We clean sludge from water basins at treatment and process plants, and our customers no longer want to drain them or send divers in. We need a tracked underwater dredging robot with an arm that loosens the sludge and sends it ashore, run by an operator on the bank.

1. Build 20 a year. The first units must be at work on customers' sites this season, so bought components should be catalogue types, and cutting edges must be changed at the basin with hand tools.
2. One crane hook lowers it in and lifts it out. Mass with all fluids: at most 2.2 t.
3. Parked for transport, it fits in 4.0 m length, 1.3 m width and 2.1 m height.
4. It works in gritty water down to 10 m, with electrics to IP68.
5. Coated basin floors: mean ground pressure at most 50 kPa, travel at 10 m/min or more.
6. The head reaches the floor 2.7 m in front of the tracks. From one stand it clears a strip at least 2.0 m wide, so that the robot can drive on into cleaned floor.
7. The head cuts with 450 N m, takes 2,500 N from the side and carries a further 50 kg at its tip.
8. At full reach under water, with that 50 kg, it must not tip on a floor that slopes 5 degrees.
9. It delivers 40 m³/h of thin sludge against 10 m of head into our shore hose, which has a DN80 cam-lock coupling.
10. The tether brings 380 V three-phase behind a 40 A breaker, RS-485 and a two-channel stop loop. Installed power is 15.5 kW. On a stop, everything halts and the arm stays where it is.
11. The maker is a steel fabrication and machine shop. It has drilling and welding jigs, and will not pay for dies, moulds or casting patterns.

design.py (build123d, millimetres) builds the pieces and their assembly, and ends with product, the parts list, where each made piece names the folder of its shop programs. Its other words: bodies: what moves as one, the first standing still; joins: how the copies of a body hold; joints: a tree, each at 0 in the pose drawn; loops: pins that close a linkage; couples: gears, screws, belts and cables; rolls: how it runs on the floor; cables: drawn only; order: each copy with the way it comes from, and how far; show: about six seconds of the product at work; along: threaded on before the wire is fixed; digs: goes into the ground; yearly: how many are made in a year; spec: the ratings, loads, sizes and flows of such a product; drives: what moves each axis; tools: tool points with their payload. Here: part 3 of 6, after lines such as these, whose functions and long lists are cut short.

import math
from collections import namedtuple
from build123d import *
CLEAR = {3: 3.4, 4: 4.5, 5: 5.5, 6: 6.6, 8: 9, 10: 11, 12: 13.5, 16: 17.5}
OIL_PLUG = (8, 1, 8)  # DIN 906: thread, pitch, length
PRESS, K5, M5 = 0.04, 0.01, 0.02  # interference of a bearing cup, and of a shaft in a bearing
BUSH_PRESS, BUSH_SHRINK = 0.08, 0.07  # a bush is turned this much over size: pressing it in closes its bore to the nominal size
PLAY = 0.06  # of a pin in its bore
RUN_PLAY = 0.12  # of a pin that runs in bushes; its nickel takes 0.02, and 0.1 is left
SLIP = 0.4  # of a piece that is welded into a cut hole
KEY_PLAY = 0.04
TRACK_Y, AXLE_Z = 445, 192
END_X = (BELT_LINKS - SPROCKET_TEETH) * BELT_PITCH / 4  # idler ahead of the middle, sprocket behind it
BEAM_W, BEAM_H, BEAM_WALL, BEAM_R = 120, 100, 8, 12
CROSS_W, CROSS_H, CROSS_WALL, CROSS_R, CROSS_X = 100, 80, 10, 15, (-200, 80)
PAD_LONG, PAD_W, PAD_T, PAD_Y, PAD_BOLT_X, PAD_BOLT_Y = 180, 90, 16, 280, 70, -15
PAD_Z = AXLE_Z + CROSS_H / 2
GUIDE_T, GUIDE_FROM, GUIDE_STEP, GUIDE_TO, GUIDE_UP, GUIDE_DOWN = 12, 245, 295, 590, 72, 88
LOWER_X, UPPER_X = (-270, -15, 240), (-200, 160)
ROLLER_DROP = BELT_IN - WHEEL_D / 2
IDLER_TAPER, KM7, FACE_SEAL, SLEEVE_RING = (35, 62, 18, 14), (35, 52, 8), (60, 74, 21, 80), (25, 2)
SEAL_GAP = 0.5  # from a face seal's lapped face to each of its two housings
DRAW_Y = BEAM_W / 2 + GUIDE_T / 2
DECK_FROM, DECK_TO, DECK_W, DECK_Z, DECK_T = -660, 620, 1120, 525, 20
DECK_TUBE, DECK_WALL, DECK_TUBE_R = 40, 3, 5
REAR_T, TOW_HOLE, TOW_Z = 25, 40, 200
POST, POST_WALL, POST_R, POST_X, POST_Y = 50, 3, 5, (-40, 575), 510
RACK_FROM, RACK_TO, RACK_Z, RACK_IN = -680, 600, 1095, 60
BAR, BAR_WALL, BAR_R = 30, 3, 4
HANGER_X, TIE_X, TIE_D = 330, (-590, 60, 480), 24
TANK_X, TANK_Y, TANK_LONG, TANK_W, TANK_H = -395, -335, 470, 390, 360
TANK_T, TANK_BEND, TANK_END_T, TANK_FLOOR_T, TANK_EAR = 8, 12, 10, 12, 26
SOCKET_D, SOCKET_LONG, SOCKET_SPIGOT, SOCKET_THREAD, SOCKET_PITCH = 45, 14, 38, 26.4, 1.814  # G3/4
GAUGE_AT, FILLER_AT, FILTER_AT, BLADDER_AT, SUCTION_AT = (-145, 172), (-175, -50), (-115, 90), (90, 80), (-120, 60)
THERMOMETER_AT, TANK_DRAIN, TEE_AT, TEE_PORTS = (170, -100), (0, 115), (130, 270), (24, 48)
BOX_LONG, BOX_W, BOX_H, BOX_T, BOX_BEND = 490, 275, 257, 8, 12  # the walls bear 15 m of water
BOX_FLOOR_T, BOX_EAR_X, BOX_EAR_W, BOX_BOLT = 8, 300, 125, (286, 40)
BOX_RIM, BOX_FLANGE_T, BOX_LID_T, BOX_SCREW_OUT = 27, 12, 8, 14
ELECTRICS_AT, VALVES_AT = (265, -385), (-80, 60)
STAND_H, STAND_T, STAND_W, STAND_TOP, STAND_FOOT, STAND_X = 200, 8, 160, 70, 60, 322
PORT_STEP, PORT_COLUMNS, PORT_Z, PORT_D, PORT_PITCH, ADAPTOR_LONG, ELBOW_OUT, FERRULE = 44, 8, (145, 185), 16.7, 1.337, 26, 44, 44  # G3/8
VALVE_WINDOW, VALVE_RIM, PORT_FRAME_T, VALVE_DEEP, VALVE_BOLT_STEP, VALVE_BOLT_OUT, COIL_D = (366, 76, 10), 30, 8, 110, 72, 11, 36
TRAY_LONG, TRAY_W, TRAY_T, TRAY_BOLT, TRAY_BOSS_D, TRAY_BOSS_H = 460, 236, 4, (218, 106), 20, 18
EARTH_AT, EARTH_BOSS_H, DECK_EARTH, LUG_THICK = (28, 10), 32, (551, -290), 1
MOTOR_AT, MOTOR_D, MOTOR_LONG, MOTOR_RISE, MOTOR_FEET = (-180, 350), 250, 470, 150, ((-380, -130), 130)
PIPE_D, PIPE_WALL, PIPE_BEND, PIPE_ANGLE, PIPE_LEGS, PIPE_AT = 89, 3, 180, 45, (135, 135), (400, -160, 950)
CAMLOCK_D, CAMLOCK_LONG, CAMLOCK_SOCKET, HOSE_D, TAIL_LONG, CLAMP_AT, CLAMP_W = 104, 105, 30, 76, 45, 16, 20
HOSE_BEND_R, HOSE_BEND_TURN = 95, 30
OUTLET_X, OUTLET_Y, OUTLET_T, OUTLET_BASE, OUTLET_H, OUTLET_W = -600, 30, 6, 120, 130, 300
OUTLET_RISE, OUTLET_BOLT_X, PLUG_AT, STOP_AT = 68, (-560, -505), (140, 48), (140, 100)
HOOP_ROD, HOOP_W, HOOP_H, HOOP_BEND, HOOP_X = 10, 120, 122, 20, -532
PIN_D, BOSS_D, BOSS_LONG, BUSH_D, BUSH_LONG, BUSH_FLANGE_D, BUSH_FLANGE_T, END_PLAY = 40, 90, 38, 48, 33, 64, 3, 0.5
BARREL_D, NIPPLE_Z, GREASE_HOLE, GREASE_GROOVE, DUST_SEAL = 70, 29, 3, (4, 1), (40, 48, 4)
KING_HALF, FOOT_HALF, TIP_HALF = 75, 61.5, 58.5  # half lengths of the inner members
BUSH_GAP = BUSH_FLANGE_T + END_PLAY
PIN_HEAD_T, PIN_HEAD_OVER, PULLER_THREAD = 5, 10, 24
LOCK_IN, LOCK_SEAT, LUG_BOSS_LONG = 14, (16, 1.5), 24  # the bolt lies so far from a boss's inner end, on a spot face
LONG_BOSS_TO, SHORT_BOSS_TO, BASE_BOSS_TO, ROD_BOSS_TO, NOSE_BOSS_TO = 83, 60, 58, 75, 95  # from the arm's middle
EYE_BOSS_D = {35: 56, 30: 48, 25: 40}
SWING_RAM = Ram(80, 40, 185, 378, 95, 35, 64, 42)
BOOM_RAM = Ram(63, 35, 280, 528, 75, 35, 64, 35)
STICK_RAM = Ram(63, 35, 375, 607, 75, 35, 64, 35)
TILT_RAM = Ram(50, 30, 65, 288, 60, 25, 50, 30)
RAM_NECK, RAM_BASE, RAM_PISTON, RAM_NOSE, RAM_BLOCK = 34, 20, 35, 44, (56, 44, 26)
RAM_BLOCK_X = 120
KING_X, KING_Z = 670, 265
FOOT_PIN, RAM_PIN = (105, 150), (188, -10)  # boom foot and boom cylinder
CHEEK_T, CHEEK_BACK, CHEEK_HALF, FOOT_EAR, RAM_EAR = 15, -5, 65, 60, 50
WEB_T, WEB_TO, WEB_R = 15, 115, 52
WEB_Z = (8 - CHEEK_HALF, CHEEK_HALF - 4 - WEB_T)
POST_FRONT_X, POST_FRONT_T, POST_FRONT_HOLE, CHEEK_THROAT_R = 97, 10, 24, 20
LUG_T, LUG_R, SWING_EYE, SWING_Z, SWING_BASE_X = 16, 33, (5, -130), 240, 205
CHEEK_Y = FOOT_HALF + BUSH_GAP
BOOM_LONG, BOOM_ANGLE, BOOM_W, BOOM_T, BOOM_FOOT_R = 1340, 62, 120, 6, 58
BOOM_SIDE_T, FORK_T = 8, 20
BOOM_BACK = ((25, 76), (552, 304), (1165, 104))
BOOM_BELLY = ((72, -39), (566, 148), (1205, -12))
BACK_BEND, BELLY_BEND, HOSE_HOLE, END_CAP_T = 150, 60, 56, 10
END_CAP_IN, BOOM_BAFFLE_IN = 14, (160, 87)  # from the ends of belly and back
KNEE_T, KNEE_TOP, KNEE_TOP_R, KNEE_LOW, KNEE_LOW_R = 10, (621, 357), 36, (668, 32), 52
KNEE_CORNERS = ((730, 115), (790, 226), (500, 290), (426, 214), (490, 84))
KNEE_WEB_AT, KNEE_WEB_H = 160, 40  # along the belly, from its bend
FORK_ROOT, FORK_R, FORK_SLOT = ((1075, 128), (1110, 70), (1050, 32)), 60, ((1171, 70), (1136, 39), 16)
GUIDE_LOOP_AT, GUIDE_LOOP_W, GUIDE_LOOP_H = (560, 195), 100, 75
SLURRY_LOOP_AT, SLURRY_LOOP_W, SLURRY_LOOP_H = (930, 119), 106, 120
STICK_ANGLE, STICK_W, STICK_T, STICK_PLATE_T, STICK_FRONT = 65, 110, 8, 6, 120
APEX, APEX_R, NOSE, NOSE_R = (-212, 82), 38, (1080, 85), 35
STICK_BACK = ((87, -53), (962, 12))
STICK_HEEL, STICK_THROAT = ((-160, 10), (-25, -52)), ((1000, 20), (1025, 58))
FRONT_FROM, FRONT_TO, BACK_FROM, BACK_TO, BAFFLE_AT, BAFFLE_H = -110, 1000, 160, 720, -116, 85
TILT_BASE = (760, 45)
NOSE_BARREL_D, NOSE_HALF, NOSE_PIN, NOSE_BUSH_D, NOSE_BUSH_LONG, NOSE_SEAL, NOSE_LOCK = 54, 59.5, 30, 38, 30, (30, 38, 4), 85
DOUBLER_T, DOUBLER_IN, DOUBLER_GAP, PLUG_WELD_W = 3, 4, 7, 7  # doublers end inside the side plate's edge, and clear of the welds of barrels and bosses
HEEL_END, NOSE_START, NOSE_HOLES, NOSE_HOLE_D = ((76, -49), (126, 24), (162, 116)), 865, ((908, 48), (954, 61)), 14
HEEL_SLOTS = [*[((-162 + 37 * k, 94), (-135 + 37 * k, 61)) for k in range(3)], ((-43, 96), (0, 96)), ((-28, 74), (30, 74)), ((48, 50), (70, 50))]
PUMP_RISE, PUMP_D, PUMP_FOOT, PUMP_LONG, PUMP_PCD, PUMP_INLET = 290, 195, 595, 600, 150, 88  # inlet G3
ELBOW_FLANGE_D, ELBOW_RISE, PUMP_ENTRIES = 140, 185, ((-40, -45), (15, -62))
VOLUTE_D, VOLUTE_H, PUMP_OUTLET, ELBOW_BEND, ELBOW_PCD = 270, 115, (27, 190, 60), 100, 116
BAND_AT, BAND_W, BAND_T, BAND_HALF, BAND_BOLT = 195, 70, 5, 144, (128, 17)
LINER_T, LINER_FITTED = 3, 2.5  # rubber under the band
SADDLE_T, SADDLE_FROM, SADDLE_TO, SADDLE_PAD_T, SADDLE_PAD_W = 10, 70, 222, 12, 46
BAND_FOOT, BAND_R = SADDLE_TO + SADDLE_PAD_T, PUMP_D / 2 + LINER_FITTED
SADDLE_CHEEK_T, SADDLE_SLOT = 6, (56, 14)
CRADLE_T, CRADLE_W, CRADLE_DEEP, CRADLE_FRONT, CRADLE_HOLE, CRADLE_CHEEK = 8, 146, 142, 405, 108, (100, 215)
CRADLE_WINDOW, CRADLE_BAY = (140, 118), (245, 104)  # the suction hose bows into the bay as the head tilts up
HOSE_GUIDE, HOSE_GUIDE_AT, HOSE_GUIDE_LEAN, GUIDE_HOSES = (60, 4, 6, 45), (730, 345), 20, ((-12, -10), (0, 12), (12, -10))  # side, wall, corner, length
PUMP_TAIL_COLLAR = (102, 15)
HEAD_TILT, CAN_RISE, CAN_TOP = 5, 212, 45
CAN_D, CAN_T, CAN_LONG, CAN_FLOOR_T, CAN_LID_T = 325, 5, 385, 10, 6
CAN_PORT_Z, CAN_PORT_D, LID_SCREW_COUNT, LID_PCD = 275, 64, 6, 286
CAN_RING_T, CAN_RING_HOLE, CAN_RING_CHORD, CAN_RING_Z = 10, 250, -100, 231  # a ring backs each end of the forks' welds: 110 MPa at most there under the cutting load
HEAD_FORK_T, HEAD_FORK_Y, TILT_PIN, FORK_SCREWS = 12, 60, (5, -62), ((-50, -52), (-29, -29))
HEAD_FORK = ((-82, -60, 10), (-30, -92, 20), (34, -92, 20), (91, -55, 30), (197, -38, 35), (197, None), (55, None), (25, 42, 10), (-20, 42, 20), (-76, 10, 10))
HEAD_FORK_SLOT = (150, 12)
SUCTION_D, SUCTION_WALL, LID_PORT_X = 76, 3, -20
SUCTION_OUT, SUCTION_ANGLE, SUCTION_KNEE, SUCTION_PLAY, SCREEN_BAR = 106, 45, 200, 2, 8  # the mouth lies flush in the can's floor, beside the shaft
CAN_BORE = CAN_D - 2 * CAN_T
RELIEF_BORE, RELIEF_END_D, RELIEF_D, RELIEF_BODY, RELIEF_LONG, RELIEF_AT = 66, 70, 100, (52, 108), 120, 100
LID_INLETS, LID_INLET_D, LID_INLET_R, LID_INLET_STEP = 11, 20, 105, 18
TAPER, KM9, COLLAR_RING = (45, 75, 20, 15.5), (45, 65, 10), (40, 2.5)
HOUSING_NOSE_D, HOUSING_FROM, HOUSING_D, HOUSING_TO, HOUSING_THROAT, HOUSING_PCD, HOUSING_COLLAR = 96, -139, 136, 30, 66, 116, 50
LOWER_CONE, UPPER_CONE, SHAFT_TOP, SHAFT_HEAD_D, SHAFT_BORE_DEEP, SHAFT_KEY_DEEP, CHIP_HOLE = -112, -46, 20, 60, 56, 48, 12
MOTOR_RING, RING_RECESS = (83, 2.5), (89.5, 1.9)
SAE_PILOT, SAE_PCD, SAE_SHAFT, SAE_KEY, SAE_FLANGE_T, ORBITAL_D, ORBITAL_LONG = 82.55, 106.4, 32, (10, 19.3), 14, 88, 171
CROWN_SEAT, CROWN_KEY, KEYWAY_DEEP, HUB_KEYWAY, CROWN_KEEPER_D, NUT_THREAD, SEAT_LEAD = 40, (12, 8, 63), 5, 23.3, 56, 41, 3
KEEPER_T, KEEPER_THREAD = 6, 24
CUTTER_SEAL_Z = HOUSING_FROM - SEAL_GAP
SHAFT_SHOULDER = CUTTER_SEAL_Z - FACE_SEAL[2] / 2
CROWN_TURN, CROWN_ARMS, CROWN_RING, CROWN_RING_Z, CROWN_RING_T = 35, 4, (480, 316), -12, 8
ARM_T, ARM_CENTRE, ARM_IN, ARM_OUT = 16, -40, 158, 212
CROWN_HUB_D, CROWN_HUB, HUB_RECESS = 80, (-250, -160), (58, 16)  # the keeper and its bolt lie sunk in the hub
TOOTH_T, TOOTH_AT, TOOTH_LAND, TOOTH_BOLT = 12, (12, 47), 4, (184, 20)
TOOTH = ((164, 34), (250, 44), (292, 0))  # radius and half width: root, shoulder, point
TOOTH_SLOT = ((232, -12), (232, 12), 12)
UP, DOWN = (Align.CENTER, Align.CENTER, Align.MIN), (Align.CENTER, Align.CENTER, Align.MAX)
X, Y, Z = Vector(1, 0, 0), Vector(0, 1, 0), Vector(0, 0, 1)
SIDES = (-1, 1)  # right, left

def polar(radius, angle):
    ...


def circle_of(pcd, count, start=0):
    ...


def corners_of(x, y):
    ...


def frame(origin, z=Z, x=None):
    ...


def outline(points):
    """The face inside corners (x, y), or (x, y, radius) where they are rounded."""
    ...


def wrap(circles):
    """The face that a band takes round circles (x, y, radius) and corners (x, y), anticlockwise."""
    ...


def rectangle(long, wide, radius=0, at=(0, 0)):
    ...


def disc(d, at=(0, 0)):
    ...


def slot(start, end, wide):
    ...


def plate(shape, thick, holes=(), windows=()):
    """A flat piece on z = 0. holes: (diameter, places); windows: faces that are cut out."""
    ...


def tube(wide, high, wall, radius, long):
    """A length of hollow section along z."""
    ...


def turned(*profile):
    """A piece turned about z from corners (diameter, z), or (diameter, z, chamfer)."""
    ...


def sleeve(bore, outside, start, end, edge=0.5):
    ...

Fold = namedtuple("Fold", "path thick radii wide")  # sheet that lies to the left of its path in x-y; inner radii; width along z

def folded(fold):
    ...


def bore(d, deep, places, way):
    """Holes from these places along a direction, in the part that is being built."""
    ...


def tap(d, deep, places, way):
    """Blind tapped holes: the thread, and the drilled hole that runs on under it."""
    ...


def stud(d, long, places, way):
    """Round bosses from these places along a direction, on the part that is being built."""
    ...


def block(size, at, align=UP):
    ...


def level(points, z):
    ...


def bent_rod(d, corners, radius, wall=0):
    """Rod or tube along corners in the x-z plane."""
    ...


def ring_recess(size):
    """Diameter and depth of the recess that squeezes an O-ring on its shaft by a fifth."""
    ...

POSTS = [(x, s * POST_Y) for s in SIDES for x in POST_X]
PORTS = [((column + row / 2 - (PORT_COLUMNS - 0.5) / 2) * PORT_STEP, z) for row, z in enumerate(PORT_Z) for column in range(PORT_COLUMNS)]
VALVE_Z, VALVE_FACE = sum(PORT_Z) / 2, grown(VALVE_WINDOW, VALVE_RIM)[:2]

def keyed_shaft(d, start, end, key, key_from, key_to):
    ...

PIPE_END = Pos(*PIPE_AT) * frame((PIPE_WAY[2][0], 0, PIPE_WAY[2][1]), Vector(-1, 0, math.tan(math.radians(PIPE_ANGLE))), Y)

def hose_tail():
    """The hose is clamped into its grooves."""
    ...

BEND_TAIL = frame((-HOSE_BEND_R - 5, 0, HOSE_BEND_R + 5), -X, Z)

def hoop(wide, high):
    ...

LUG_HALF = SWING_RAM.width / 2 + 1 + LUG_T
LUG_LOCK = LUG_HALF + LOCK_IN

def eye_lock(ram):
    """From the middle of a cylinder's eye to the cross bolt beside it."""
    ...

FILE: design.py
def locking_boss(pin, start, end, lock):
    """Its hole along x takes the cross bolt. Both bosses of a pair are alike, so that the pin goes in from either side."""
    with BuildPart() as boss:
        add(sleeve(pin, EYE_BOSS_D[pin], start, end, 1))
        bore(CLEAR[8], EYE_BOSS_D[pin] / 2, [(0, 0, lock)], X)
        bore(*LOCK_SEAT, [(EYE_BOSS_D[pin] / 2, 0, lock)], -X)
    return boss.part


def eye_boss(ram, end):
    """Reaches from beside a cylinder's eye out through a side plate."""
    return locking_boss(ram.pin, ram.width / 2 + 1, end, eye_lock(ram))


def make_long_boss():
    return eye_boss(BOOM_RAM, LONG_BOSS_TO)


def make_short_boss():
    return eye_boss(STICK_RAM, SHORT_BOSS_TO)


def make_base_boss():
    return eye_boss(TILT_RAM, BASE_BOSS_TO)


def make_rod_boss():
    return eye_boss(TILT_RAM, ROD_BOSS_TO)


def make_lug_boss():
    """Stands on the upper lug at each end of the swing cylinder."""
    return locking_boss(SWING_RAM.pin, LUG_HALF, LUG_HALF + LUG_BOSS_LONG, LUG_LOCK)


def make_nose_boss():
    """Carries the nose pin over 35 mm in each of the head's forks."""
    return locking_boss(NOSE_PIN, HEAD_FORK_Y, NOSE_BOSS_TO, NOSE_LOCK)


def headed_pin(nominal, half, lock, play=PLAY, longer=0):
    """With the head down on its boss, its cross thread lies at the boss's hole."""
    d, top = nominal - play, half + longer
    with BuildPart() as pin:
        add(turned((0, -half), (d, -half, 1), (d, top), (nominal + PIN_HEAD_OVER, top), (nominal + PIN_HEAD_OVER, top + PIN_HEAD_T, 1), (0, top + PIN_HEAD_T)))
        bore(8, nominal, [(nominal / 2, 0, lock)], -X)
        tap(12, PULLER_THREAD, [(0, 0, -half)], Z)  # for a handle that draws it in and turns it to the cross bolt
    return pin.part


def make_long_pin():
    return headed_pin(BOOM_RAM.pin, LONG_BOSS_TO, eye_lock(BOOM_RAM))


def make_apex_pin():
    return headed_pin(STICK_RAM.pin, SHORT_BOSS_TO, eye_lock(STICK_RAM))


def make_swing_pin():
    return headed_pin(SWING_RAM.pin, LUG_HALF, LUG_LOCK, longer=LUG_BOSS_LONG)


def make_base_pin():
    return headed_pin(TILT_RAM.pin, BASE_BOSS_TO, eye_lock(TILT_RAM))


def make_rod_pin():
    return headed_pin(TILT_RAM.pin, ROD_BOSS_TO, eye_lock(TILT_RAM))


def make_nose_pin():
    return headed_pin(NOSE_PIN, NOSE_BOSS_TO, NOSE_LOCK, RUN_PLAY)


def ram_eye(ram, way):
    with BuildPart() as eye:
        with BuildSketch(Plane.XZ):
            Circle(ram.eye / 2)
            with Locations((way * RAM_NECK / 2, 0)):
                Rectangle(RAM_NECK + 2, 0.7 * ram.eye)
            Circle(ram.pin / 2 + 0.02, mode=Mode.SUBTRACT)
        extrude(amount=ram.width / 2, both=True)
    return eye.part


def side_ports(ram):
    """Place and inward direction of the G3/8 port on each side of the holding valve; the hidden cylinders take their hoses straight."""
    return [((RAM_BLOCK_X, s * RAM_BLOCK[1] / 2, (ram.tube + RAM_BLOCK[2]) / 2), -s * Y) for s in SIDES if ram in (BOOM_RAM, STICK_RAM)]


def ram_barrel(ram):
    """From its pin along x, with the holding valve and the pipe to the gland on top."""
    front, floor, top = ram.closed - RAM_NOSE, RAM_NECK + RAM_BASE, ram.tube / 2
    with BuildPart() as barrel_part:
        with Locations(frame((0, 0, 0), X)):
            add(turned((0, RAM_NECK), (ram.tube, RAM_NECK, 3), (ram.tube, front - 24), (ram.tube + 4, front - 24, 1), (ram.tube + 4, front, 2), (ram.rod + 0.1, front), (ram.rod + 0.1, floor + ram.stroke + RAM_PISTON),
                       (ram.bore, floor + ram.stroke + RAM_PISTON), (ram.bore, floor), (0, floor)))
        add(ram_eye(ram, 1))
        block((*RAM_BLOCK[:2], RAM_BLOCK[2] + 3), (RAM_BLOCK_X, 0, top - 3))
        stud(12, front - 36 - RAM_BLOCK_X, [(RAM_BLOCK_X, 0, top + 10)], X)
        stud(18, 21, [(front - 36, 0, top - 3)], Z)
        for place, way in side_ports(ram):
            bore(PORT_D, 15, [place], way)
    return barrel_part.part


def ram_rod(ram):
    """From its pin along -x, with the piston."""
    tail = RAM_NECK + RAM_BASE - ram.closed
    with BuildPart() as rod:
        with Locations(frame((0, 0, 0), X)):
            add(turned((0, tail), (ram.bore - 0.1, tail), (ram.bore - 0.1, tail + RAM_PISTON), (ram.rod, tail + RAM_PISTON), (ram.rod, 1 - RAM_NECK), (0, 1 - RAM_NECK)))
        add(ram_eye(ram, -1))
    return rod.part


# ---------------------------------------------------------------- swing post

def make_post_cheek():
    neck = (FOOT_PIN[0] + FOOT_EAR - 5, (FOOT_PIN[1] + RAM_PIN[1]) / 2)
    throat = (FOOT_PIN[0] - FOOT_EAR, CHEEK_HALF + 15)
    shape = wrap([(CHEEK_BACK, -CHEEK_HALF), (RAM_PIN[0] - RAM_EAR, 8 - CHEEK_HALF), (*RAM_PIN, RAM_EAR), neck, (*FOOT_PIN, FOOT_EAR), throat, (CHEEK_BACK, CHEEK_HALF)])
    shape = shape.fillet_2d(CHEEK_THROAT_R, shape.vertices().sort_by_distance((*throat, 0))[:1])
    return plate(shape, CHEEK_T, [(BOSS_D + SLIP, [FOOT_PIN]), (EYE_BOSS_D[BOOM_RAM.pin] + SLIP, [RAM_PIN])])


def make_post_web():
    return plate(wrap([(0, 0, WEB_R), (CHEEK_BACK, -CHEEK_Y), (WEB_TO, -CHEEK_Y), (WEB_TO, CHEEK_Y), (CHEEK_BACK, CHEEK_Y)]), WEB_T, [(BARREL_D + SLIP, [(0, 0)])])


def make_post_front():
    """Closes cheeks and webs to a box; the kingpin's cross bolt goes in through its hole."""
    low, high = WEB_Z[0] + WEB_T, WEB_Z[1]
    return plate(rectangle(2 * CHEEK_Y, high - low, at=(0, (low + high) / 2)), POST_FRONT_T, [(POST_FRONT_HOLE, [(0, 0)])])


def make_post_lug():
    root = -CHEEK_Y - CHEEK_T
    return plate(wrap([(*SWING_EYE, LUG_R), (WEB_TO - 20, root), (CHEEK_BACK, root)]), LUG_T, [(SWING_RAM.pin, [SWING_EYE])])


# ---------------------------------------------------------------- boom

BOOM_INSIDE = BOOM_W - 2 * BOOM_SIDE_T
BACK_FOLD = Fold(BOOM_BACK[::-1], BOOM_T, (BACK_BEND,), BOOM_INSIDE)
BELLY_FOLD = Fold(BOOM_BELLY, BOOM_T, (BELLY_BEND,), BOOM_INSIDE)


def along(a, b, run, aside=0):
    """The point so far from a toward b, and so far to the left of that line."""
    way = (Vector(*b) - Vector(*a)).normalized()
    return tuple(Vector(*a) + way * run + Z.cross(way) * aside)[:2]


def cap_ends(*walls):
    """The middle line of a cap whose square-cut edges touch two walls. A wall is its end, its bend, and the cap's way from the end."""
    a, b = (along(end, bend, run, s * BOOM_T) for s, (end, bend, run) in zip(SIDES, walls))
    slants = [(Vector(*b) - Vector(*a)).get_angle(Vector(*bend) - Vector(*end)) for end, bend, _ in walls]
    short_a, short_b = (END_CAP_T / 2 / abs(math.tan(math.radians(slant))) for slant in slants)
    return along(a, b, short_a), along(b, a, short_b)


# The end caps stand between belly and back, a little inside their ends, and are welded all round.
# The baffle keeps the box square at the fork's root; it is welded on three edges before the second side closes the box.
FOOT_CAP = cap_ends((*BOOM_BACK[:2], END_CAP_IN), (*BOOM_BELLY[:2], END_CAP_IN))
TIP_CAP = cap_ends((*BOOM_BELLY[:0:-1], END_CAP_IN), (*BOOM_BACK[:0:-1], END_CAP_IN))
BOOM_BAFFLE = cap_ends((*BOOM_BELLY[:0:-1], BOOM_BAFFLE_IN[0]), (*BOOM_BACK[:0:-1], BOOM_BAFFLE_IN[1]))


def make_boom_side():
    with BuildPart() as side:
        with BuildSketch():
            add(outline([BOOM_BELLY[0], (*BOOM_BELLY[1], BELLY_BEND), BOOM_BELLY[2], BOOM_BACK[2], (*BOOM_BACK[1], BACK_BEND + BOOM_T), BOOM_BACK[0]]))
            add(wrap([(0, 0, BOOM_FOOT_R), BOOM_BELLY[0], BOOM_BACK[0]]))
            Circle((BARREL_D + SLIP) / 2, mode=Mode.SUBTRACT)
        extrude(amount=BOOM_SIDE_T)
    return side.part


def make_boom_back():
    return folded(BACK_FOLD)


def make_boom_belly():
    return folded(BELLY_FOLD)


def boom_cap(ends):
    """The tilt hoses run through it."""
    return plate(rectangle(math.dist(*ends), BOOM_INSIDE), END_CAP_T, [(HOSE_HOLE, [(0, 0)])])


def make_foot_cap():
    return boom_cap(FOOT_CAP)


def make_tip_cap():
    return boom_cap(TIP_CAP)


def make_boom_baffle():
    return boom_cap(BOOM_BAFFLE)


def make_knee_plate():
    front, top, *rear = KNEE_CORNERS
    return plate(wrap([(*KNEE_LOW, KNEE_LOW_R), front, top, (*KNEE_TOP, KNEE_TOP_R), *rear]), KNEE_T, [(EYE_BOSS_D[BOOM_RAM.pin] + SLIP, [KNEE_TOP, KNEE_LOW])])


def make_knee_web():
    """Ties the two ears of the boom cylinder together under the belly."""
    return plate(rectangle(KNEE_WEB_H, BOOM_W), KNEE_T)


def make_fork_plate():
    return plate(wrap([(BOOM_LONG, 0, FORK_R), *FORK_ROOT]), FORK_T, [(BOSS_D + SLIP, [(BOOM_LONG, 0)])], [slot(*FORK_SLOT)])


def make_slurry_loop():
    return bent_rod(HOOP_ROD, hoop(SLURRY_LOOP_W, SLURRY_LOOP_H), HOOP_BEND)


def make_hose_loop():
    return bent_rod(HOOP_ROD, hoop(GUIDE_LOOP_W, GUIDE_LOOP_H), HOOP_BEND)


# ---------------------------------------------------------------- stick and slurry pump

STICK_INSIDE = STICK_W - 2 * STICK_T
CRADLE_FOLD = Fold(((PUMP_FOOT + CRADLE_DEEP, STICK_FRONT), (PUMP_FOOT + CRADLE_DEEP, CRADLE_FRONT), (PUMP_FOOT + CRADLE_T, CRADLE_FRONT)), CRADLE_T, (12,), CRADLE_W)
BAND_FOLD = Fold(((-BAND_HALF, BAND_FOOT), (-BAND_R, BAND_FOOT), (-BAND_R, PUMP_RISE + BAND_R), (BAND_R, PUMP_RISE + BAND_R), (BAND_R, BAND_FOOT), (BAND_HALF, BAND_FOOT)),
                 BAND_T, (6, BAND_R, BAND_R, 6), BAND_W)
PUMP_BOLTS = circle_of(PUMP_PCD, 4, 45)
ELBOW_BOLTS = circle_of(ELBOW_PCD, 4, 45)
ELBOW_TAIL = frame((-ELBOW_BEND - 15, 0, ELBOW_RISE), -X, Z)


def make_stick_side():
    shape = wrap([(*APEX, APEX_R), *STICK_HEEL, *STICK_BACK, *STICK_THROAT, (*NOSE, NOSE_R)])
    return plate(shape, STICK_T, [(BARREL_D + SLIP, [(0, 0)]), (EYE_BOSS_D[STICK_RAM.pin] + SLIP, [APEX]), (EYE_BOSS_D[TILT_RAM.pin] + SLIP, [TILT_BASE]), (NOSE_BARREL_D + SLIP, [NOSE])])


def make_heel_doubler():
    """Welded round its edge and in its slots."""
    (ax, ay), (bx, by) = STICK_HEEL
    shape = wrap([(*APEX, APEX_R - DOUBLER_IN), (ax, ay + DOUBLER_IN), (bx, by + DOUBLER_IN), *HEEL_END])
    return plate(shape, DOUBLER_T, [(BARREL_D + 2 * DOUBLER_GAP, [(0, 0)]), (EYE_BOSS_D[STICK_RAM.pin] + SLIP, [APEX])], [slot(*ends, PLUG_WELD_W) for ends in HEEL_SLOTS])


def make_nose_doubler():
    back = [along(*STICK_BACK, u - STICK_BACK[0][0], DOUBLER_IN) for u in (NOSE_START, STICK_BACK[1][0])]
    throat = [(u - DOUBLER_IN, v + DOUBLER_IN) for u, v in STICK_THROAT]
    shape = wrap([*back, *throat, (*NOSE, NOSE_R - DOUBLER_IN), (NOSE_START, STICK_FRONT - DOUBLER_IN)])
    return plate(shape, DOUBLER_T, [(NOSE_BARREL_D + SLIP, [NOSE]), (NOSE_HOLE_D, NOSE_HOLES)])


def make_stick_front():
    return plate(rectangle(FRONT_TO - FRONT_FROM, STICK_INSIDE), STICK_PLATE_T)


def make_stick_back():
    return plate(rectangle(BACK_TO - BACK_FROM, STICK_INSIDE), STICK_PLATE_T)


def make_stick_baffle():
    return plate(rectangle(BAFFLE_H, STICK_INSIDE), STICK_PLATE_T)


def make_nose_barrel():
    with BuildPart() as member:
        add(sleeve(NOSE_BUSH_D, NOSE_BARREL_D, -NOSE_HALF, NOSE_HALF))
        bore(6, NOSE_BARREL_D / 2, [(0, 0, 0)], X)
    return member.part


def make_nose_bush():
    return sleeve(NOSE_PIN + BUSH_SHRINK, NOSE_BUSH_D + BUSH_PRESS, 0, NOSE_BUSH_LONG)


SADDLE_FLANK = ((STICK_W / 2 + SLIP / 2 + 28, SADDLE_FROM), (BAND_HALF, SADDLE_TO - 25))

def make_saddle():
    notch, (low, high) = STICK_W / 2 + SLIP / 2, SADDLE_FLANK
    right = [(notch, STICK_FRONT), (notch, SADDLE_FROM), (*low, 8), (*high, 10), (BAND_HALF, SADDLE_TO)]
    return plate(outline(right + [(-p[0], *p[1:]) for p in right[::-1]]), SADDLE_T, windows=[disc(PUMP_D, (0, PUMP_RISE))])


def make_saddle_cheek():
    """Closes the flank between the two saddles."""
    long, wide = SADDLE_SLOT
    return plate(rectangle(round(math.dist(*SADDLE_FLANK)) - 11, BAND_W - 2 * SADDLE_T), SADDLE_CHEEK_T, windows=[rectangle(long, wide, 3)])


def make_saddle_pad():
    return plate(rectangle(BAND_W, SADDLE_PAD_W, 4), SADDLE_PAD_T, [(10, [(s * BAND_BOLT[1], BAND_BOLT[0] - BAND_HALF + SADDLE_PAD_W / 2) for s in SIDES])])


def make_pump_band():
    with BuildPart() as band:
        add(folded(BAND_FOLD))
        bore(CLEAR[10], BAND_T, [(y, BAND_FOOT, BAND_W / 2 + z) for y, z in corners_of(*BAND_BOLT)], Y)
    return band.part


def make_band_liner():
    """Half a turn about the pump's axis; the band squeezes it when its ears are down on their pads."""
    with BuildPart() as liner:
        with BuildSketch(Plane.XZ):
            with Locations((PUMP_D / 2, 0)):
                Rectangle(LINER_T, BAND_W, align=Align.MIN)
        revolve(axis=Axis.Z, revolution_arc=180)
    return liner.part


def make_cradle():
    with BuildPart() as cradle:
        add(folded(CRADLE_FOLD))
        with BuildSketch(Plane.YZ.offset(PUMP_FOOT + CRADLE_DEEP)):  # lets the suction hose and the driver through
            with Locations((PUMP_RISE, CRADLE_W / 2)):
                RectangleRounded(*CRADLE_WINDOW, 8)
            with Locations((CRADLE_BAY[0], CRADLE_W / 2)):
                Circle(CRADLE_BAY[1] / 2)
        extrude(amount=-CRADLE_T, mode=Mode.SUBTRACT)
    return cradle.part


def make_pump_seat():
    """About the pump's axis; x points away from the stick."""
    shape = rectangle(CRADLE_FRONT - STICK_FRONT, CRADLE_W, 3, ((CRADLE_FRONT + STICK_FRONT) / 2 - PUMP_RISE, 0))
    return plate(shape, CRADLE_T, [(CRADLE_HOLE, [(0, 0)]), (CLEAR[10], PUMP_BOLTS)])


def make_cradle_cheek():
    low, high = CRADLE_CHEEK
    with BuildPart() as cheek:
        with BuildSketch():
            add(rectangle(CRADLE_DEEP - 2 * CRADLE_T, high - low, 0, (PUMP_FOOT + CRADLE_DEEP / 2, (low + high) / 2)))
            with Locations((PUMP_FOOT + CRADLE_DEEP / 2, low + 60)):
                SlotOverall(54, 14, mode=Mode.SUBTRACT)
        extrude(amount=CRADLE_T)
    return cheek.part


def make_hose_guide():
    """Gathers the cutter's three hoses at the cradle's edge."""
    side, wall, radius, long = HOSE_GUIDE
    return tube(side, side, wall, radius, long)


def make_slurry_pump():
    """Along z from its foot; x points away from the stick, the discharge flange looks along +y."""
    d, (out_x, out_y, out_z) = PUMP_D, PUMP_OUTLET
    with BuildPart() as pump:
        add(turned((0, 60), (PUMP_INLET, 60), (PUMP_INLET, 0), (d - 20, 0, 2), (d - 20, 10), (VOLUTE_D, 10, 28), (VOLUTE_D, VOLUTE_H, 22), (d - 20, VOLUTE_H), (d - 20, 165), (d + 30, 165, 3), (d + 30, 195, 3), (d - 10, 195),
                   (d - 10, 255), (d + 16, 255, 3), (d + 16, 290, 3), (d, 290), (d, 470), (d + 20, 470, 3), (d + 20, 515, 3), (d - 6, 515), (d - 24, 560, 14), (d - 80, 568), (d - 90, PUMP_LONG - 8, 8), (0, PUMP_LONG - 8)))
        for start, long, pcd in ((VOLUTE_H - 30, 115, d + 34), (240, 60, d + 4), (458, 70, d + 4)):  # lugs of the tie bolts
            stud(28, long, level(circle_of(pcd, 6, 30), start), Z)
            stud(16, 10, level(circle_of(pcd, 6, 30), start + long), Z)
        stud(30, 50, level(PUMP_ENTRIES, PUMP_LONG - 45), Z)  # cable entries
        stud(96, out_y - PUMP_INLET, [(out_x, out_y, out_z)], -Y)
        stud(ELBOW_FLANGE_D, 16, [(out_x, out_y, out_z)], -Y)
        bore(HOSE_D - 6, 60, [(out_x, out_y, out_z)], -Y)
        bore(10, 16, [(out_x + x, out_y, out_z + z) for x, z in ELBOW_BOLTS], -Y)
        bore(10, 20, level(PUMP_BOLTS, 0), Z)
    return pump.part


def make_discharge_elbow():
    """From its flange on z = 0 it turns toward -x."""
    with BuildPart() as elbow:
        add(bent_rod(HOSE_D + 8, [(0, 0), (0, ELBOW_RISE), (-ELBOW_BEND - 15, ELBOW_RISE)], ELBOW_BEND, 7))
        with Locations(ELBOW_TAIL):
            add(hose_tail())
        add(plate(disc(ELBOW_FLANGE_D), 12, [(HOSE_D, [(0, 0)]), (CLEAR[10], ELBOW_BOLTS)]))
    return elbow.part


def make_pump_tail():
    hole, (d, high) = HOSE_D - 6, PUMP_TAIL_COLLAR
    with BuildPart() as tail:
        add(turned((hole, -30), (PUMP_INLET, -30, 1), (PUMP_INLET, 0), (d, 0), (d, high, 1), (hole, high)))
        with Locations(*[(0, s * (d / 2 + 2), 0) for s in SIDES]):  # spanner flats
            Box(d, 10, high, align=UP, mode=Mode.SUBTRACT)
        with Locations((0, 0, high)):
            add(hose_tail())
    return tail.part


def make_suction_tail():
    """From the mouth of the coupling's socket on z = 0."""
    with BuildPart() as tail:
        add(turned((HOSE_D - 6, -CAMLOCK_SOCKET), (HOSE_D, -CAMLOCK_SOCKET), (HOSE_D, 0), (HOSE_D - 6, 0)))
        add(hose_tail())
    return tail.part


# ---------------------------------------------------------------- head: along z from the can's floor, x away from the stick

LID_SCREWS = circle_of(LID_PCD, LID_SCREW_COUNT)
LID_INLET_HOLES = [polar(LID_INLET_R, (k - (LID_INLETS - 1) / 2) * LID_INLET_STEP) for k in range(LID_INLETS)]
HOUSING_SCREWS = circle_of(HOUSING_PCD, 6, 15)
SAE_SCREWS = circle_of(SAE_PCD, 2, 90)
SUCTION_UPPER = SUCTION_KNEE + SUCTION_OUT / math.tan(math.radians(SUCTION_ANGLE))
SUCTION_SLANT = SUCTION_OUT / math.sin(math.radians(SUCTION_ANGLE))
SUCTION_TOP = CAN_LONG + CAN_LID_T
SUCTION_MOUTH = (LID_PORT_X, SUCTION_OUT)
HOUSING_PLUGS = [Rot(0, 0, turn) * frame((HOUSING_NOSE_D / 2, 0, (LOWER_CONE + UPPER_CONE) / 2), X, Y) for turn in (45, 225)]  # fill and drain


def make_can():
    with BuildPart() as can:
        with BuildSketch():
            Circle(CAN_D / 2)
            Circle(CAN_BORE / 2, mode=Mode.SUBTRACT)
        extrude(amount=CAN_LONG)
        for reach in (CAN_BORE / 2 - 10, CAN_D / 2):  # the hose port is cut round in the flat, and opens outward as the shell is rolled
            with BuildSketch(Plane.XZ.offset(reach)):
                with Locations((0, CAN_PORT_Z)):
                    Ellipse(reach * math.tan(CAN_PORT_D / (CAN_D - CAN_T)), CAN_PORT_D / 2)
        loft(ruled=True, mode=Mode.SUBTRACT)
    return can.part


def make_can_floor():
    return plate(disc(CAN_BORE - SLIP), CAN_FLOOR_T, [(HOUSING_NOSE_D + SLIP, [(0, 0)]), (CLEAR[10], HOUSING_SCREWS), (SUCTION_D + SUCTION_PLAY, [SUCTION_MOUTH]), (20, [(-SUCTION_OUT, 0)])])


def can_stiffener(*holes):
    """Deepest behind the forks; the riser passes through its notch."""
    with BuildSketch() as opening:
        Circle(CAN_RING_HOLE / 2)
        with Locations((CAN_RING_CHORD, 0)):
            Rectangle(CAN_D, CAN_D, align=(Align.MIN, Align.CENTER), mode=Mode.INTERSECT)
        with Locations(SUCTION_MOUTH):
            Circle(SUCTION_D / 2 + 1.5 * SUCTION_PLAY)
        fillet([v for v in opening.vertices() if v.X < CAN_RING_HOLE / 4], CAN_RING_T)
    return plate(disc(CAN_BORE - SLIP), CAN_RING_T, holes, [opening.face()])


def make_can_ring():
    return can_stiffener()


def make_mouth_ring():
    return can_stiffener((8, LID_SCREWS))


def make_can_lid():
    return plate(disc(CAN_D), CAN_LID_T, [(SUCTION_D + SLIP, [(LID_PORT_X, 0)]), (CLEAR[8], LID_SCREWS), (LID_INLET_D, LID_INLET_HOLES)])


def make_head_fork():
    shell = CAN_RISE - math.sqrt(CAN_D ** 2 / 4 - HEAD_FORK_Y ** 2)  # the edge that is welded to the can
    shape = outline([(p[0], shell) if p[1] is None else p for p in HEAD_FORK])
    return plate(shape, HEAD_FORK_T, [(EYE_BOSS_D[NOSE_PIN] + SLIP, [(0, 0)]), (EYE_BOSS_D[TILT_RAM.pin] + SLIP, [TILT_PIN]), (10, FORK_SCREWS)], [rectangle(46, 14, 7, HEAD_FORK_SLOT)])


def mitred(long, start=0, end=0):
    """Suction tube along z; each end is sawn at its angle."""
    with BuildPart() as pipe:
        with BuildSketch(Plane.XY.offset(-SUCTION_D)):
            Circle(SUCTION_D / 2)
            Circle(SUCTION_D / 2 - SUCTION_WALL, mode=Mode.SUBTRACT)
        extrude(amount=long + 2 * SUCTION_D)
        split(bisect_by=Plane(Rot(0, -start, 0)), keep=Keep.TOP)
        split(bisect_by=Plane(Pos(0, 0, long) * Rot(0, -end, 0)), keep=Keep.BOTTOM)
    return pipe.part


def make_suction_riser():
    """Its mouth lies flush in the floor, inside the arms' sweep: a stone that is held there is swept off, not nipped."""
    return mitred(SUCTION_KNEE, end=SUCTION_ANGLE / 2)


def make_suction_slant():
    with BuildPart() as slant:
        add(mitred(SUCTION_SLANT, -SUCTION_ANGLE / 2, -SUCTION_ANGLE / 2))
        bore(RELIEF_BORE, SUCTION_D, [(0, 0, RELIEF_AT)], -Y)
    return slant.part


def make_relief_valve():
    """Shut, along z from the axis of the suction pipe; its outlet end is coped to the pipe."""
    (low, seat), wall, cone, poppet = RELIEF_BODY, 3, 10, 5
    with BuildPart() as valve:
        add(turned((RELIEF_BORE, 0), (RELIEF_END_D, 0), (RELIEF_END_D, low), (RELIEF_D, low, cone), (RELIEF_D, seat, cone), (RELIEF_END_D, seat), (RELIEF_END_D, RELIEF_LONG), (RELIEF_BORE, RELIEF_LONG),
                   (RELIEF_BORE, seat - wall), (RELIEF_D - 2 * wall, seat - wall, cone), (RELIEF_D - 2 * wall, low + wall, cone), (RELIEF_BORE, low + wall)))
        stud(RELIEF_END_D, poppet, [(0, 0, seat - wall)], -Z)
        bore(SUCTION_D, RELIEF_D, [(-RELIEF_D / 2, 0, 0)], X)
    return valve.part


def make_suction_stub():
    return mitred(SUCTION_TOP - SUCTION_UPPER, start=SUCTION_ANGLE / 2)


def make_suction_screen():
    """A cross inside the mouth: it keeps out stones over 25 mm, leaves three quarters of the bore open, and bears 6 kN."""
    with BuildPart() as screen:
        with BuildSketch():
            for turn in (0, 90):
                Rectangle(SUCTION_D, SCREEN_BAR, rotation=turn)
            Circle((SUCTION_D - SLIP) / 2 - SUCTION_WALL, mode=Mode.INTERSECT)
        extrude(amount=SCREEN_BAR)
    return screen.part


def make_bearing_housing():
    """Filled three quarters with oil through one of its two plugs, so that the air takes up the oil's swell; the motor and its O-ring close the top, the face seal the nose."""
    cup, floor, ring, seal = TAPER[1] - PRESS, CAN_FLOOR_T, HOUSING_TO - RING_RECESS[1], CUTTER_SEAL_Z + FACE_SEAL[2] / 2
    with BuildPart() as housing:
        add(turned((FACE_SEAL[3], HOUSING_FROM, 0.5), (HOUSING_NOSE_D, HOUSING_FROM, 1), (HOUSING_NOSE_D, floor), (HOUSING_D, floor, 1), (HOUSING_D, HOUSING_TO, 1), (RING_RECESS[0], HOUSING_TO, 0.2),
                   (RING_RECESS[0], ring), (SAE_PILOT + PLAY, ring, 0.3), (SAE_PILOT + PLAY, SHAFT_TOP), (TAPER[1] + 1, SHAFT_TOP), (TAPER[1] + 1, UPPER_CONE + 1),
                   (cup, UPPER_CONE), (cup, UPPER_CONE - TAPER[2]), (HOUSING_THROAT, UPPER_CONE - TAPER[2]), (HOUSING_THROAT, LOWER_CONE + TAPER[2]), (cup, LOWER_CONE + TAPER[2]),
                   (cup, seal, 0.5), (FACE_SEAL[3], seal)))
        bore(10, HOUSING_TO - floor, level(HOUSING_SCREWS, floor), Z)
        bore(12, HOUSING_TO - floor, level(SAE_SCREWS, HOUSING_TO), -Z)
        with Locations(*HOUSING_PLUGS):
            Cylinder(OIL_PLUG[0] / 2, HOUSING_NOSE_D / 4, align=DOWN, mode=Mode.SUBTRACT)
    return housing.part


def make_housing_collar():
    """Steadies the housing's nose under the can's floor."""
    with BuildPart() as collar:
        add(sleeve(HOUSING_NOSE_D + SLIP, HOUSING_D, -HOUSING_COLLAR, 0, 1))
        bore(CLEAR[10], HOUSING_COLLAR, level(HOUSING_SCREWS, 0), -Z)
    return collar.part


COLLAR_GROOVE_Z = (CROWN_HUB[1] + SHAFT_SHOULDER) / 2


def make_seal_collar():
    """Carries the turning half of the face seal. It is pressed against the shaft's shoulder and has its O-ring in a groove of its own, so the oil stays in when the crown comes off."""
    top, end, (root, wide) = CUTTER_SEAL_Z - SEAL_GAP, CROWN_HUB[1], ring_recess(COLLAR_RING)
    with BuildPart() as collar:
        add(turned((CROWN_SEAT, end, 0.3), (HOUSING_NOSE_D, end, 3), (HOUSING_NOSE_D, top, 1), (FACE_SEAL[3], top, 0.5), (FACE_SEAL[3], SHAFT_SHOULDER), (CROWN_SEAT, SHAFT_SHOULDER, 0.3)))
        with Locations((0, 0, COLLAR_GROOVE_Z)):
            Cylinder(root / 2, wide, mode=Mode.SUBTRACT)
    return collar.part


HUB_FLOOR = CROWN_HUB[0] + HUB_RECESS[1]
KEY_Z = (HUB_FLOOR + CROWN_HUB[1]) / 2
SHAFT_END = HUB_FLOOR + 1


def make_cutter_shaft():
    """Its head takes the motor's shaft. The upper cone is pressed against the head; the lower one slides, so that the nut can set the bearings."""
    seat, seat_from, end, hole, floor = TAPER[0] + M5, UPPER_CONE - TAPER[2], CROWN_SEAT - 0.03, SAE_SHAFT + 0.04, SHAFT_TOP - SHAFT_BORE_DEEP
    with BuildPart() as shaft:
        add(turned((0, SHAFT_END), (end, SHAFT_END, 1), (end, CROWN_HUB[1]), (CROWN_SEAT + PRESS, CROWN_HUB[1] + 1), (CROWN_SEAT + PRESS, SHAFT_SHOULDER), (TAPER[0], SHAFT_SHOULDER, 0.5),
                   (TAPER[0], seat_from - SEAT_LEAD), (seat, seat_from), (seat, UPPER_CONE), (SHAFT_HEAD_D, UPPER_CONE, 1),
                   (SHAFT_HEAD_D, SHAFT_TOP, 1), (hole, SHAFT_TOP, 0.5), (hole, floor), (0, floor)))
        tap(12, KEEPER_THREAD, [(0, 0, SHAFT_END)], Z)
        with Locations((SAE_KEY[1] / 2, 0, SHAFT_TOP)):
            Box(SAE_KEY[1], SAE_KEY[0] + KEY_PLAY, SHAFT_KEY_DEEP, align=DOWN, mode=Mode.SUBTRACT)
        bore(CHIP_HOLE, SHAFT_HEAD_D / 2, [(0, 0, SHAFT_TOP - SHAFT_KEY_DEEP)], X)  # the keyway runs out into it
        with BuildSketch(Plane.YZ.offset(CROWN_SEAT / 2 - KEYWAY_DEEP)):  # DIN 6885 keyway
            with Locations((0, KEY_Z)):
                SlotOverall(CROWN_KEY[2], CROWN_KEY[0], rotation=90)
        extrude(amount=KEYWAY_DEEP + 1, mode=Mode.SUBTRACT)
    return shaft.part


def make_crown_key():
    return plate(rectangle(CROWN_KEY[2], CROWN_KEY[0], CROWN_KEY[0] / 2), CROWN_KEY[1])


ORBITAL_PORTS = [(x, -50, HOUSING_TO + ORBITAL_LONG + 44) for x in (-22, 0, 22)]


def make_cutter_motor():
    with BuildPart() as motor:
        add(turned((0, HOUSING_TO - 6), (SAE_PILOT, HOUSING_TO - 6, 0.5), (SAE_PILOT, HOUSING_TO + 80), (ORBITAL_D, HOUSING_TO + 80, 2), (ORBITAL_D, HOUSING_TO + ORBITAL_LONG, 4), (0, HOUSING_TO + ORBITAL_LONG)))
        with BuildSketch(Plane.XY.offset(HOUSING_TO)):
            add(wrap([(0, -SAE_PCD / 2, 13), (0, 0, 48), (0, SAE_PCD / 2, 13), (0, 0, 48)]))
        extrude(amount=SAE_FLANGE_T)
        for x, y, z in ORBITAL_PORTS:  # two working lines and the case drain, on elbows
            stud(20, 60, [(x, y + 28, z + 12)], -Z)
            stud(18, 28, [(x, y, z)], Y)
        bore(CLEAR[12], SAE_FLANGE_T, level(SAE_SCREWS, HOUSING_TO), Z)
        bore(SAE_SHAFT + 0.1, 80.1, [(0, 0, HOUSING_TO - 6)], Z)
        bore(50.1, 40.2, [(0, 0, HOUSING_TO + 33.9)], Z)
    return motor.part


def make_cutter_motor_shaft():
    with BuildPart() as shaft:
        add(keyed_shaft(SAE_SHAFT, SHAFT_TOP - 50, HOUSING_TO + 74, (SAE_KEY[0], SAE_KEY[1] - 0.3), SHAFT_TOP - 45, SHAFT_TOP - 2))
        stud(50, 40, [(0, 0, HOUSING_TO + 34)], Z)
    return shaft.part


def make_crown_keeper():
    return plate(disc(CROWN_KEEPER_D), KEEPER_T, [(CLEAR[12], [(0, 0)])])


def make_crown_ring():
    return plate(disc(CROWN_RING[0]), CROWN_RING_T, [(CROWN_RING[1], [(0, 0)])])


def make_crown_hub():
    with BuildPart() as hub:
        add(turned((HUB_RECESS[0], CROWN_HUB[0], 1), (CROWN_HUB_D, CROWN_HUB[0], 1), (CROWN_HUB_D, CROWN_HUB[1], 1), (CROWN_SEAT, CROWN_HUB[1], 0.5), (CROWN_SEAT, HUB_FLOOR), (HUB_RECESS[0], HUB_FLOOR)))
        with Locations((0, 0, CROWN_HUB[0])):
            Box(HUB_KEYWAY, CROWN_KEY[0] + KEY_PLAY, CROWN_HUB[1] - CROWN_HUB[0], align=(Align.MIN, Align.CENTER, Align.MIN), mode=Mode.SUBTRACT)
    return hub.part


TOOTH_BOLTS = [(TOOTH_BOLT[0], s * TOOTH_BOLT[1]) for s in SIDES]


def make_crown_arm():
    """x is the radius, y runs along the shaft from the centre of the arm's curve."""
    with BuildPart() as arm:
        with BuildSketch():
            Circle(ARM_OUT)
            Circle(ARM_IN, mode=Mode.SUBTRACT)
            with Locations((CROWN_HUB_D / 2, CROWN_RING_Z - ARM_CENTRE)):
                Rectangle(2 * ARM_OUT, 2 * ARM_OUT, align=(Align.MIN, Align.MAX), mode=Mode.INTERSECT)
            with Locations(*[Rot(0, 0, -angle) * Pos(*p) for angle in TOOTH_AT for p in TOOTH_BOLTS]):
                Circle(5, mode=Mode.SUBTRACT)
        extrude(amount=ARM_T)
    return arm.part


def make_tooth():
    root, shoulder, point = TOOTH
    with BuildPart() as tooth:
        add(plate(outline([(root[0], -root[1], 4), (shoulder[0], -shoulder[1]), point, shoulder, (*root, 4)]), TOOTH_T, [(CLEAR[10], TOOTH_BOLTS)], [slot(*TOOTH_SLOT)]))
        for s in SIDES:  # both edges of the point are ground at 45 degrees
            edge = Vector(shoulder[0] - point[0], s * shoulder[1]).normalized()
            with Locations(frame((*point, TOOTH_LAND), Z.cross(edge) * -s + Z, edge)):
                Box(200, 60, 30, align=UP, mode=Mode.SUBTRACT)
    return tooth.part


# ---------------------------------------------------------------- where each copy stands

def upright(y, x=0, z=0):
    """For a flat piece in side view: its underside lies at this y, and it is thick toward -y."""
    return frame((x, y, z), -Y, X)


def both_sides(inner, thick):
    """For a pair of flat pieces in side view, so far from the middle."""
    return [upright(-inner), upright(inner + thick)]


def spread(frames, places):
    return [f * p for f in frames for p in places]


def on(points, z=0):
    return [Pos(x, y, z) for x, y in points]


def spot(place, x=0, y=0, z=0):
    return (place * Pos(x, y, z)).position


def axis_of(place, way=Z):
    return spot(place, *way) - place.position


def between(a, b, y=0):
    """In side view: x runs from a toward b."""
    return Pos(a[0], y, a[1]) * Rot(0, -math.degrees(math.atan2(b[1] - a[1], b[0] - a[0])), 0)


def across(point):
    """On a pin in side view; z looks to the right of the robot."""
    return upright(0, *point)


FLIP = Rot(180, 0, 0)
ENDS = [Pos(), FLIP]

KING = Pos(KING_X, 0, KING_Z)
BOOM = KING * Pos(FOOT_PIN[0], 0, FOOT_PIN[1]) * Rot(0, -BOOM_ANGLE, 0)
STICK = BOOM * Pos(BOOM_LONG, 0, 0) * Rot(0, BOOM_ANGLE + STICK_ANGLE, 0)
HEAD = STICK * Pos(NOSE[0], 0, NOSE[1]) * Rot(0, HEAD_TILT, 0)
CAN = HEAD * frame((CAN_TOP + CAN_LID_T + CAN_LONG, 0, CAN_RISE), -X, Z)
CROWN = CAN * Rot(0, 0, CROWN_TURN)
PUMP = STICK * frame((PUMP_FOOT, 0, PUMP_RISE), -X, Z)
ELBOW = PUMP * frame(PUMP_OUTLET, Y, X)
POWER = frame((*MOTOR_AT, DECK_Z + MOTOR_RISE), X, Y)
TANK = Pos(TANK_X, TANK_Y, DECK_Z + TANK_FLOOR_T)
COVER = TANK * upright(-TANK_W / 2, 0, TANK_H / 2)
BOXES = [Pos(*ELECTRICS_AT, DECK_Z), Pos(*VALVES_AT, DECK_Z + STAND_H)]
WALLS = spread(BOXES, [Pos(0, 0, BOX_FLOOR_T), Pos(0, 0, BOX_FLOOR_T) * Rot(0, 0, 180)])  # near and far side of each box
RIMS = spread(BOXES, [Pos(0, 0, BOX_FLOOR_T + BOX_H)])
LIDS = spread(RIMS, [Pos(0, 0, BOX_FLANGE_T)])
TRAY = BOXES[0] * Pos(0, 0, BOX_FLOOR_T + TRAY_BOSS_H + TRAY_T)
EARTHS = [BOXES[0] * Pos(*EARTH_AT, BOX_FLOOR_T + EARTH_BOSS_H) * Rot(0, 0, 90), BOXES[0] * Pos(BOX_BOLT[0], 0, BOX_FLOOR_T), Pos(*DECK_EARTH, DECK_Z)]
OUTLET = Pos(OUTLET_X, 0, RACK_Z)
HOSE_BEND = frame(PIPE_AT, X, Z) * Pos(0, 0, CAMLOCK_LONG) * Rot(0, 0, HOSE_BEND_TURN)
LID_COUPLING = CAN * Pos(LID_PORT_X, 0, SUCTION_TOP)
TAILS = [OUTLET * frame((OUTLET_T, 0, OUTLET_RISE), X, Z), PIPE_END, ELBOW * ELBOW_TAIL, HOSE_BEND * BEND_TAIL, PUMP * FLIP * Pos(0, 0, PUMP_TAIL_COLLAR[1]), LID_COUPLING * Pos(0, 0, CAMLOCK_LONG)]
BANK_Y = BOX_T - BOX_W / 2 + PORT_FRAME_T
PORT_FRAME = WALLS[2] * frame((0, BOX_T - BOX_W / 2, VALVE_Z), Y, X)
VALVE_PORTS = [WALLS[2] * upright(BANK_Y, *at) for at in PORTS]
OUTLET_BOLTS = [(x, s * (RACK_IN + BAR / 2)) for x in OUTLET_BOLT_X for s in SIDES]
DRIVES = [frame((-END_X, s * (TRACK_Y - BEAM_W / 2), AXLE_Z), s * Y, X) for s in SIDES]
IDLERS = [frame((END_X, s * TRACK_Y, AXLE_Z), Y, X) for s in SIDES]
ROLLERS = [frame((x, s * TRACK_Y, AXLE_Z + way * ROLLER_DROP), Y, way * X) for s in SIDES for way, row in ((-1, LOWER_X), (1, UPPER_X)) for x in row]
WHEELS = spread(ROLLERS, ENDS)
IDLER_ENDS = spread(IDLERS, ENDS)
PADS = [Pos(x, s * PAD_Y, PAD_Z) * Rot(0, 0, 90 - 90 * s) for s in SIDES for x in CROSS_X]
GUIDES = [(s * TRACK_Y, k) for s in SIDES for k in SIDES]
BRIDGES = [frame((GUIDE_TO, y + k * DRAW_Y, AXLE_Z), X, Y) for y, k in GUIDES]
WEIGHT_FACE = DECK_FROM + DECK_TUBE - REAR_T
BAR_X = (RACK_FROM + BAR / 2, POST_X[0], HANGER_X, RACK_TO - BAR / 2)
BAR_Z = RACK_Z - BAR / 2
LOOKS = [(BAR_X[-1], 0), (BAR_X[0], 180)]  # lamps and cameras, ahead and astern
SOCKETS = [TANK * frame((TANK_LONG / 2, *GAUGE_AT), X, Y), *[TANK * Pos(*at, TANK_H) for at in (FILLER_AT, FILTER_AT, BLADDER_AT)], TANK * frame((SUCTION_AT[0], TANK_W / 2, SUCTION_AT[1]), Y, X),
           TANK * Pos(*THERMOMETER_AT, TANK_H), TANK * frame((TANK_LONG / 2, *TEE_AT), X, Y)]
FITTINGS = spread(SOCKETS, [Pos(0, 0, SOCKET_LONG)])
COOLER = Pos(sum(CROSS_X) / 2, 0, PAD_Z)
POST_TOPS = [(Vector(x, y, RACK_Z - BAR), X if x == POST_X[0] else -X, Y if y < 0 else -Y) for x, y in POSTS]  # and the two ways into the rack
ARMS = [CROWN * Rot(0, 0, 360 * k / CROWN_ARMS) * upright(ARM_T / 2, 0, ARM_CENTRE) for k in range(CROWN_ARMS)]
TEETH = spread(ARMS, [Rot(0, 0, -angle) * Pos(0, 0, ARM_T) for angle in TOOTH_AT])
TAPERS = [CAN * Pos(0, 0, LOWER_CONE + TAPER[2]) * FLIP, CAN * Pos(0, 0, UPPER_CONE - TAPER[2])]
RISER = CAN * Pos(LID_PORT_X, 0, 0) * Rot(0, 0, 90)
SLANT = RISER * Pos(SUCTION_OUT, 0, SUCTION_KNEE) * Rot(0, -SUCTION_ANGLE, 0)

# Main pivots: z looks to the encoder; x of the first frame to the cross bolt's head, of the second to the grease nipple
PIVOTS = [KING, upright(0, *tuple(BOOM.position)[::2]), upright(0, *tuple(STICK.position)[::2]) * Rot(0, 0, 160)]
HALVES = (KING_HALF, FOOT_HALF, TIP_HALF)
BOSSES = [pivot * Rot(0, 0, turn) * end * Pos(0, 0, half + BUSH_GAP) for pivot, half, turn in zip(PIVOTS, HALVES, (-90, 0, 157)) for end in ENDS]

# Cylinders: the pin of the barrel, the pin of the rod, and the way along the pins, which sets the side that the valve stands on
RAMS = {
    "Swing": (SWING_RAM, Pos(SWING_BASE_X, SWING_EYE[1], SWING_Z), Pos(KING_X + SWING_EYE[0], SWING_EYE[1], SWING_Z), -Z),
    "Boom": (BOOM_RAM, KING * across(RAM_PIN), BOOM * across(KNEE_LOW), -Y),
    "Stick": (STICK_RAM, BOOM * across(KNEE_TOP), STICK * across(APEX), Y),
    "Tilt": (TILT_RAM, STICK * across(TILT_BASE), HEAD * across(TILT_PIN), Y),
}
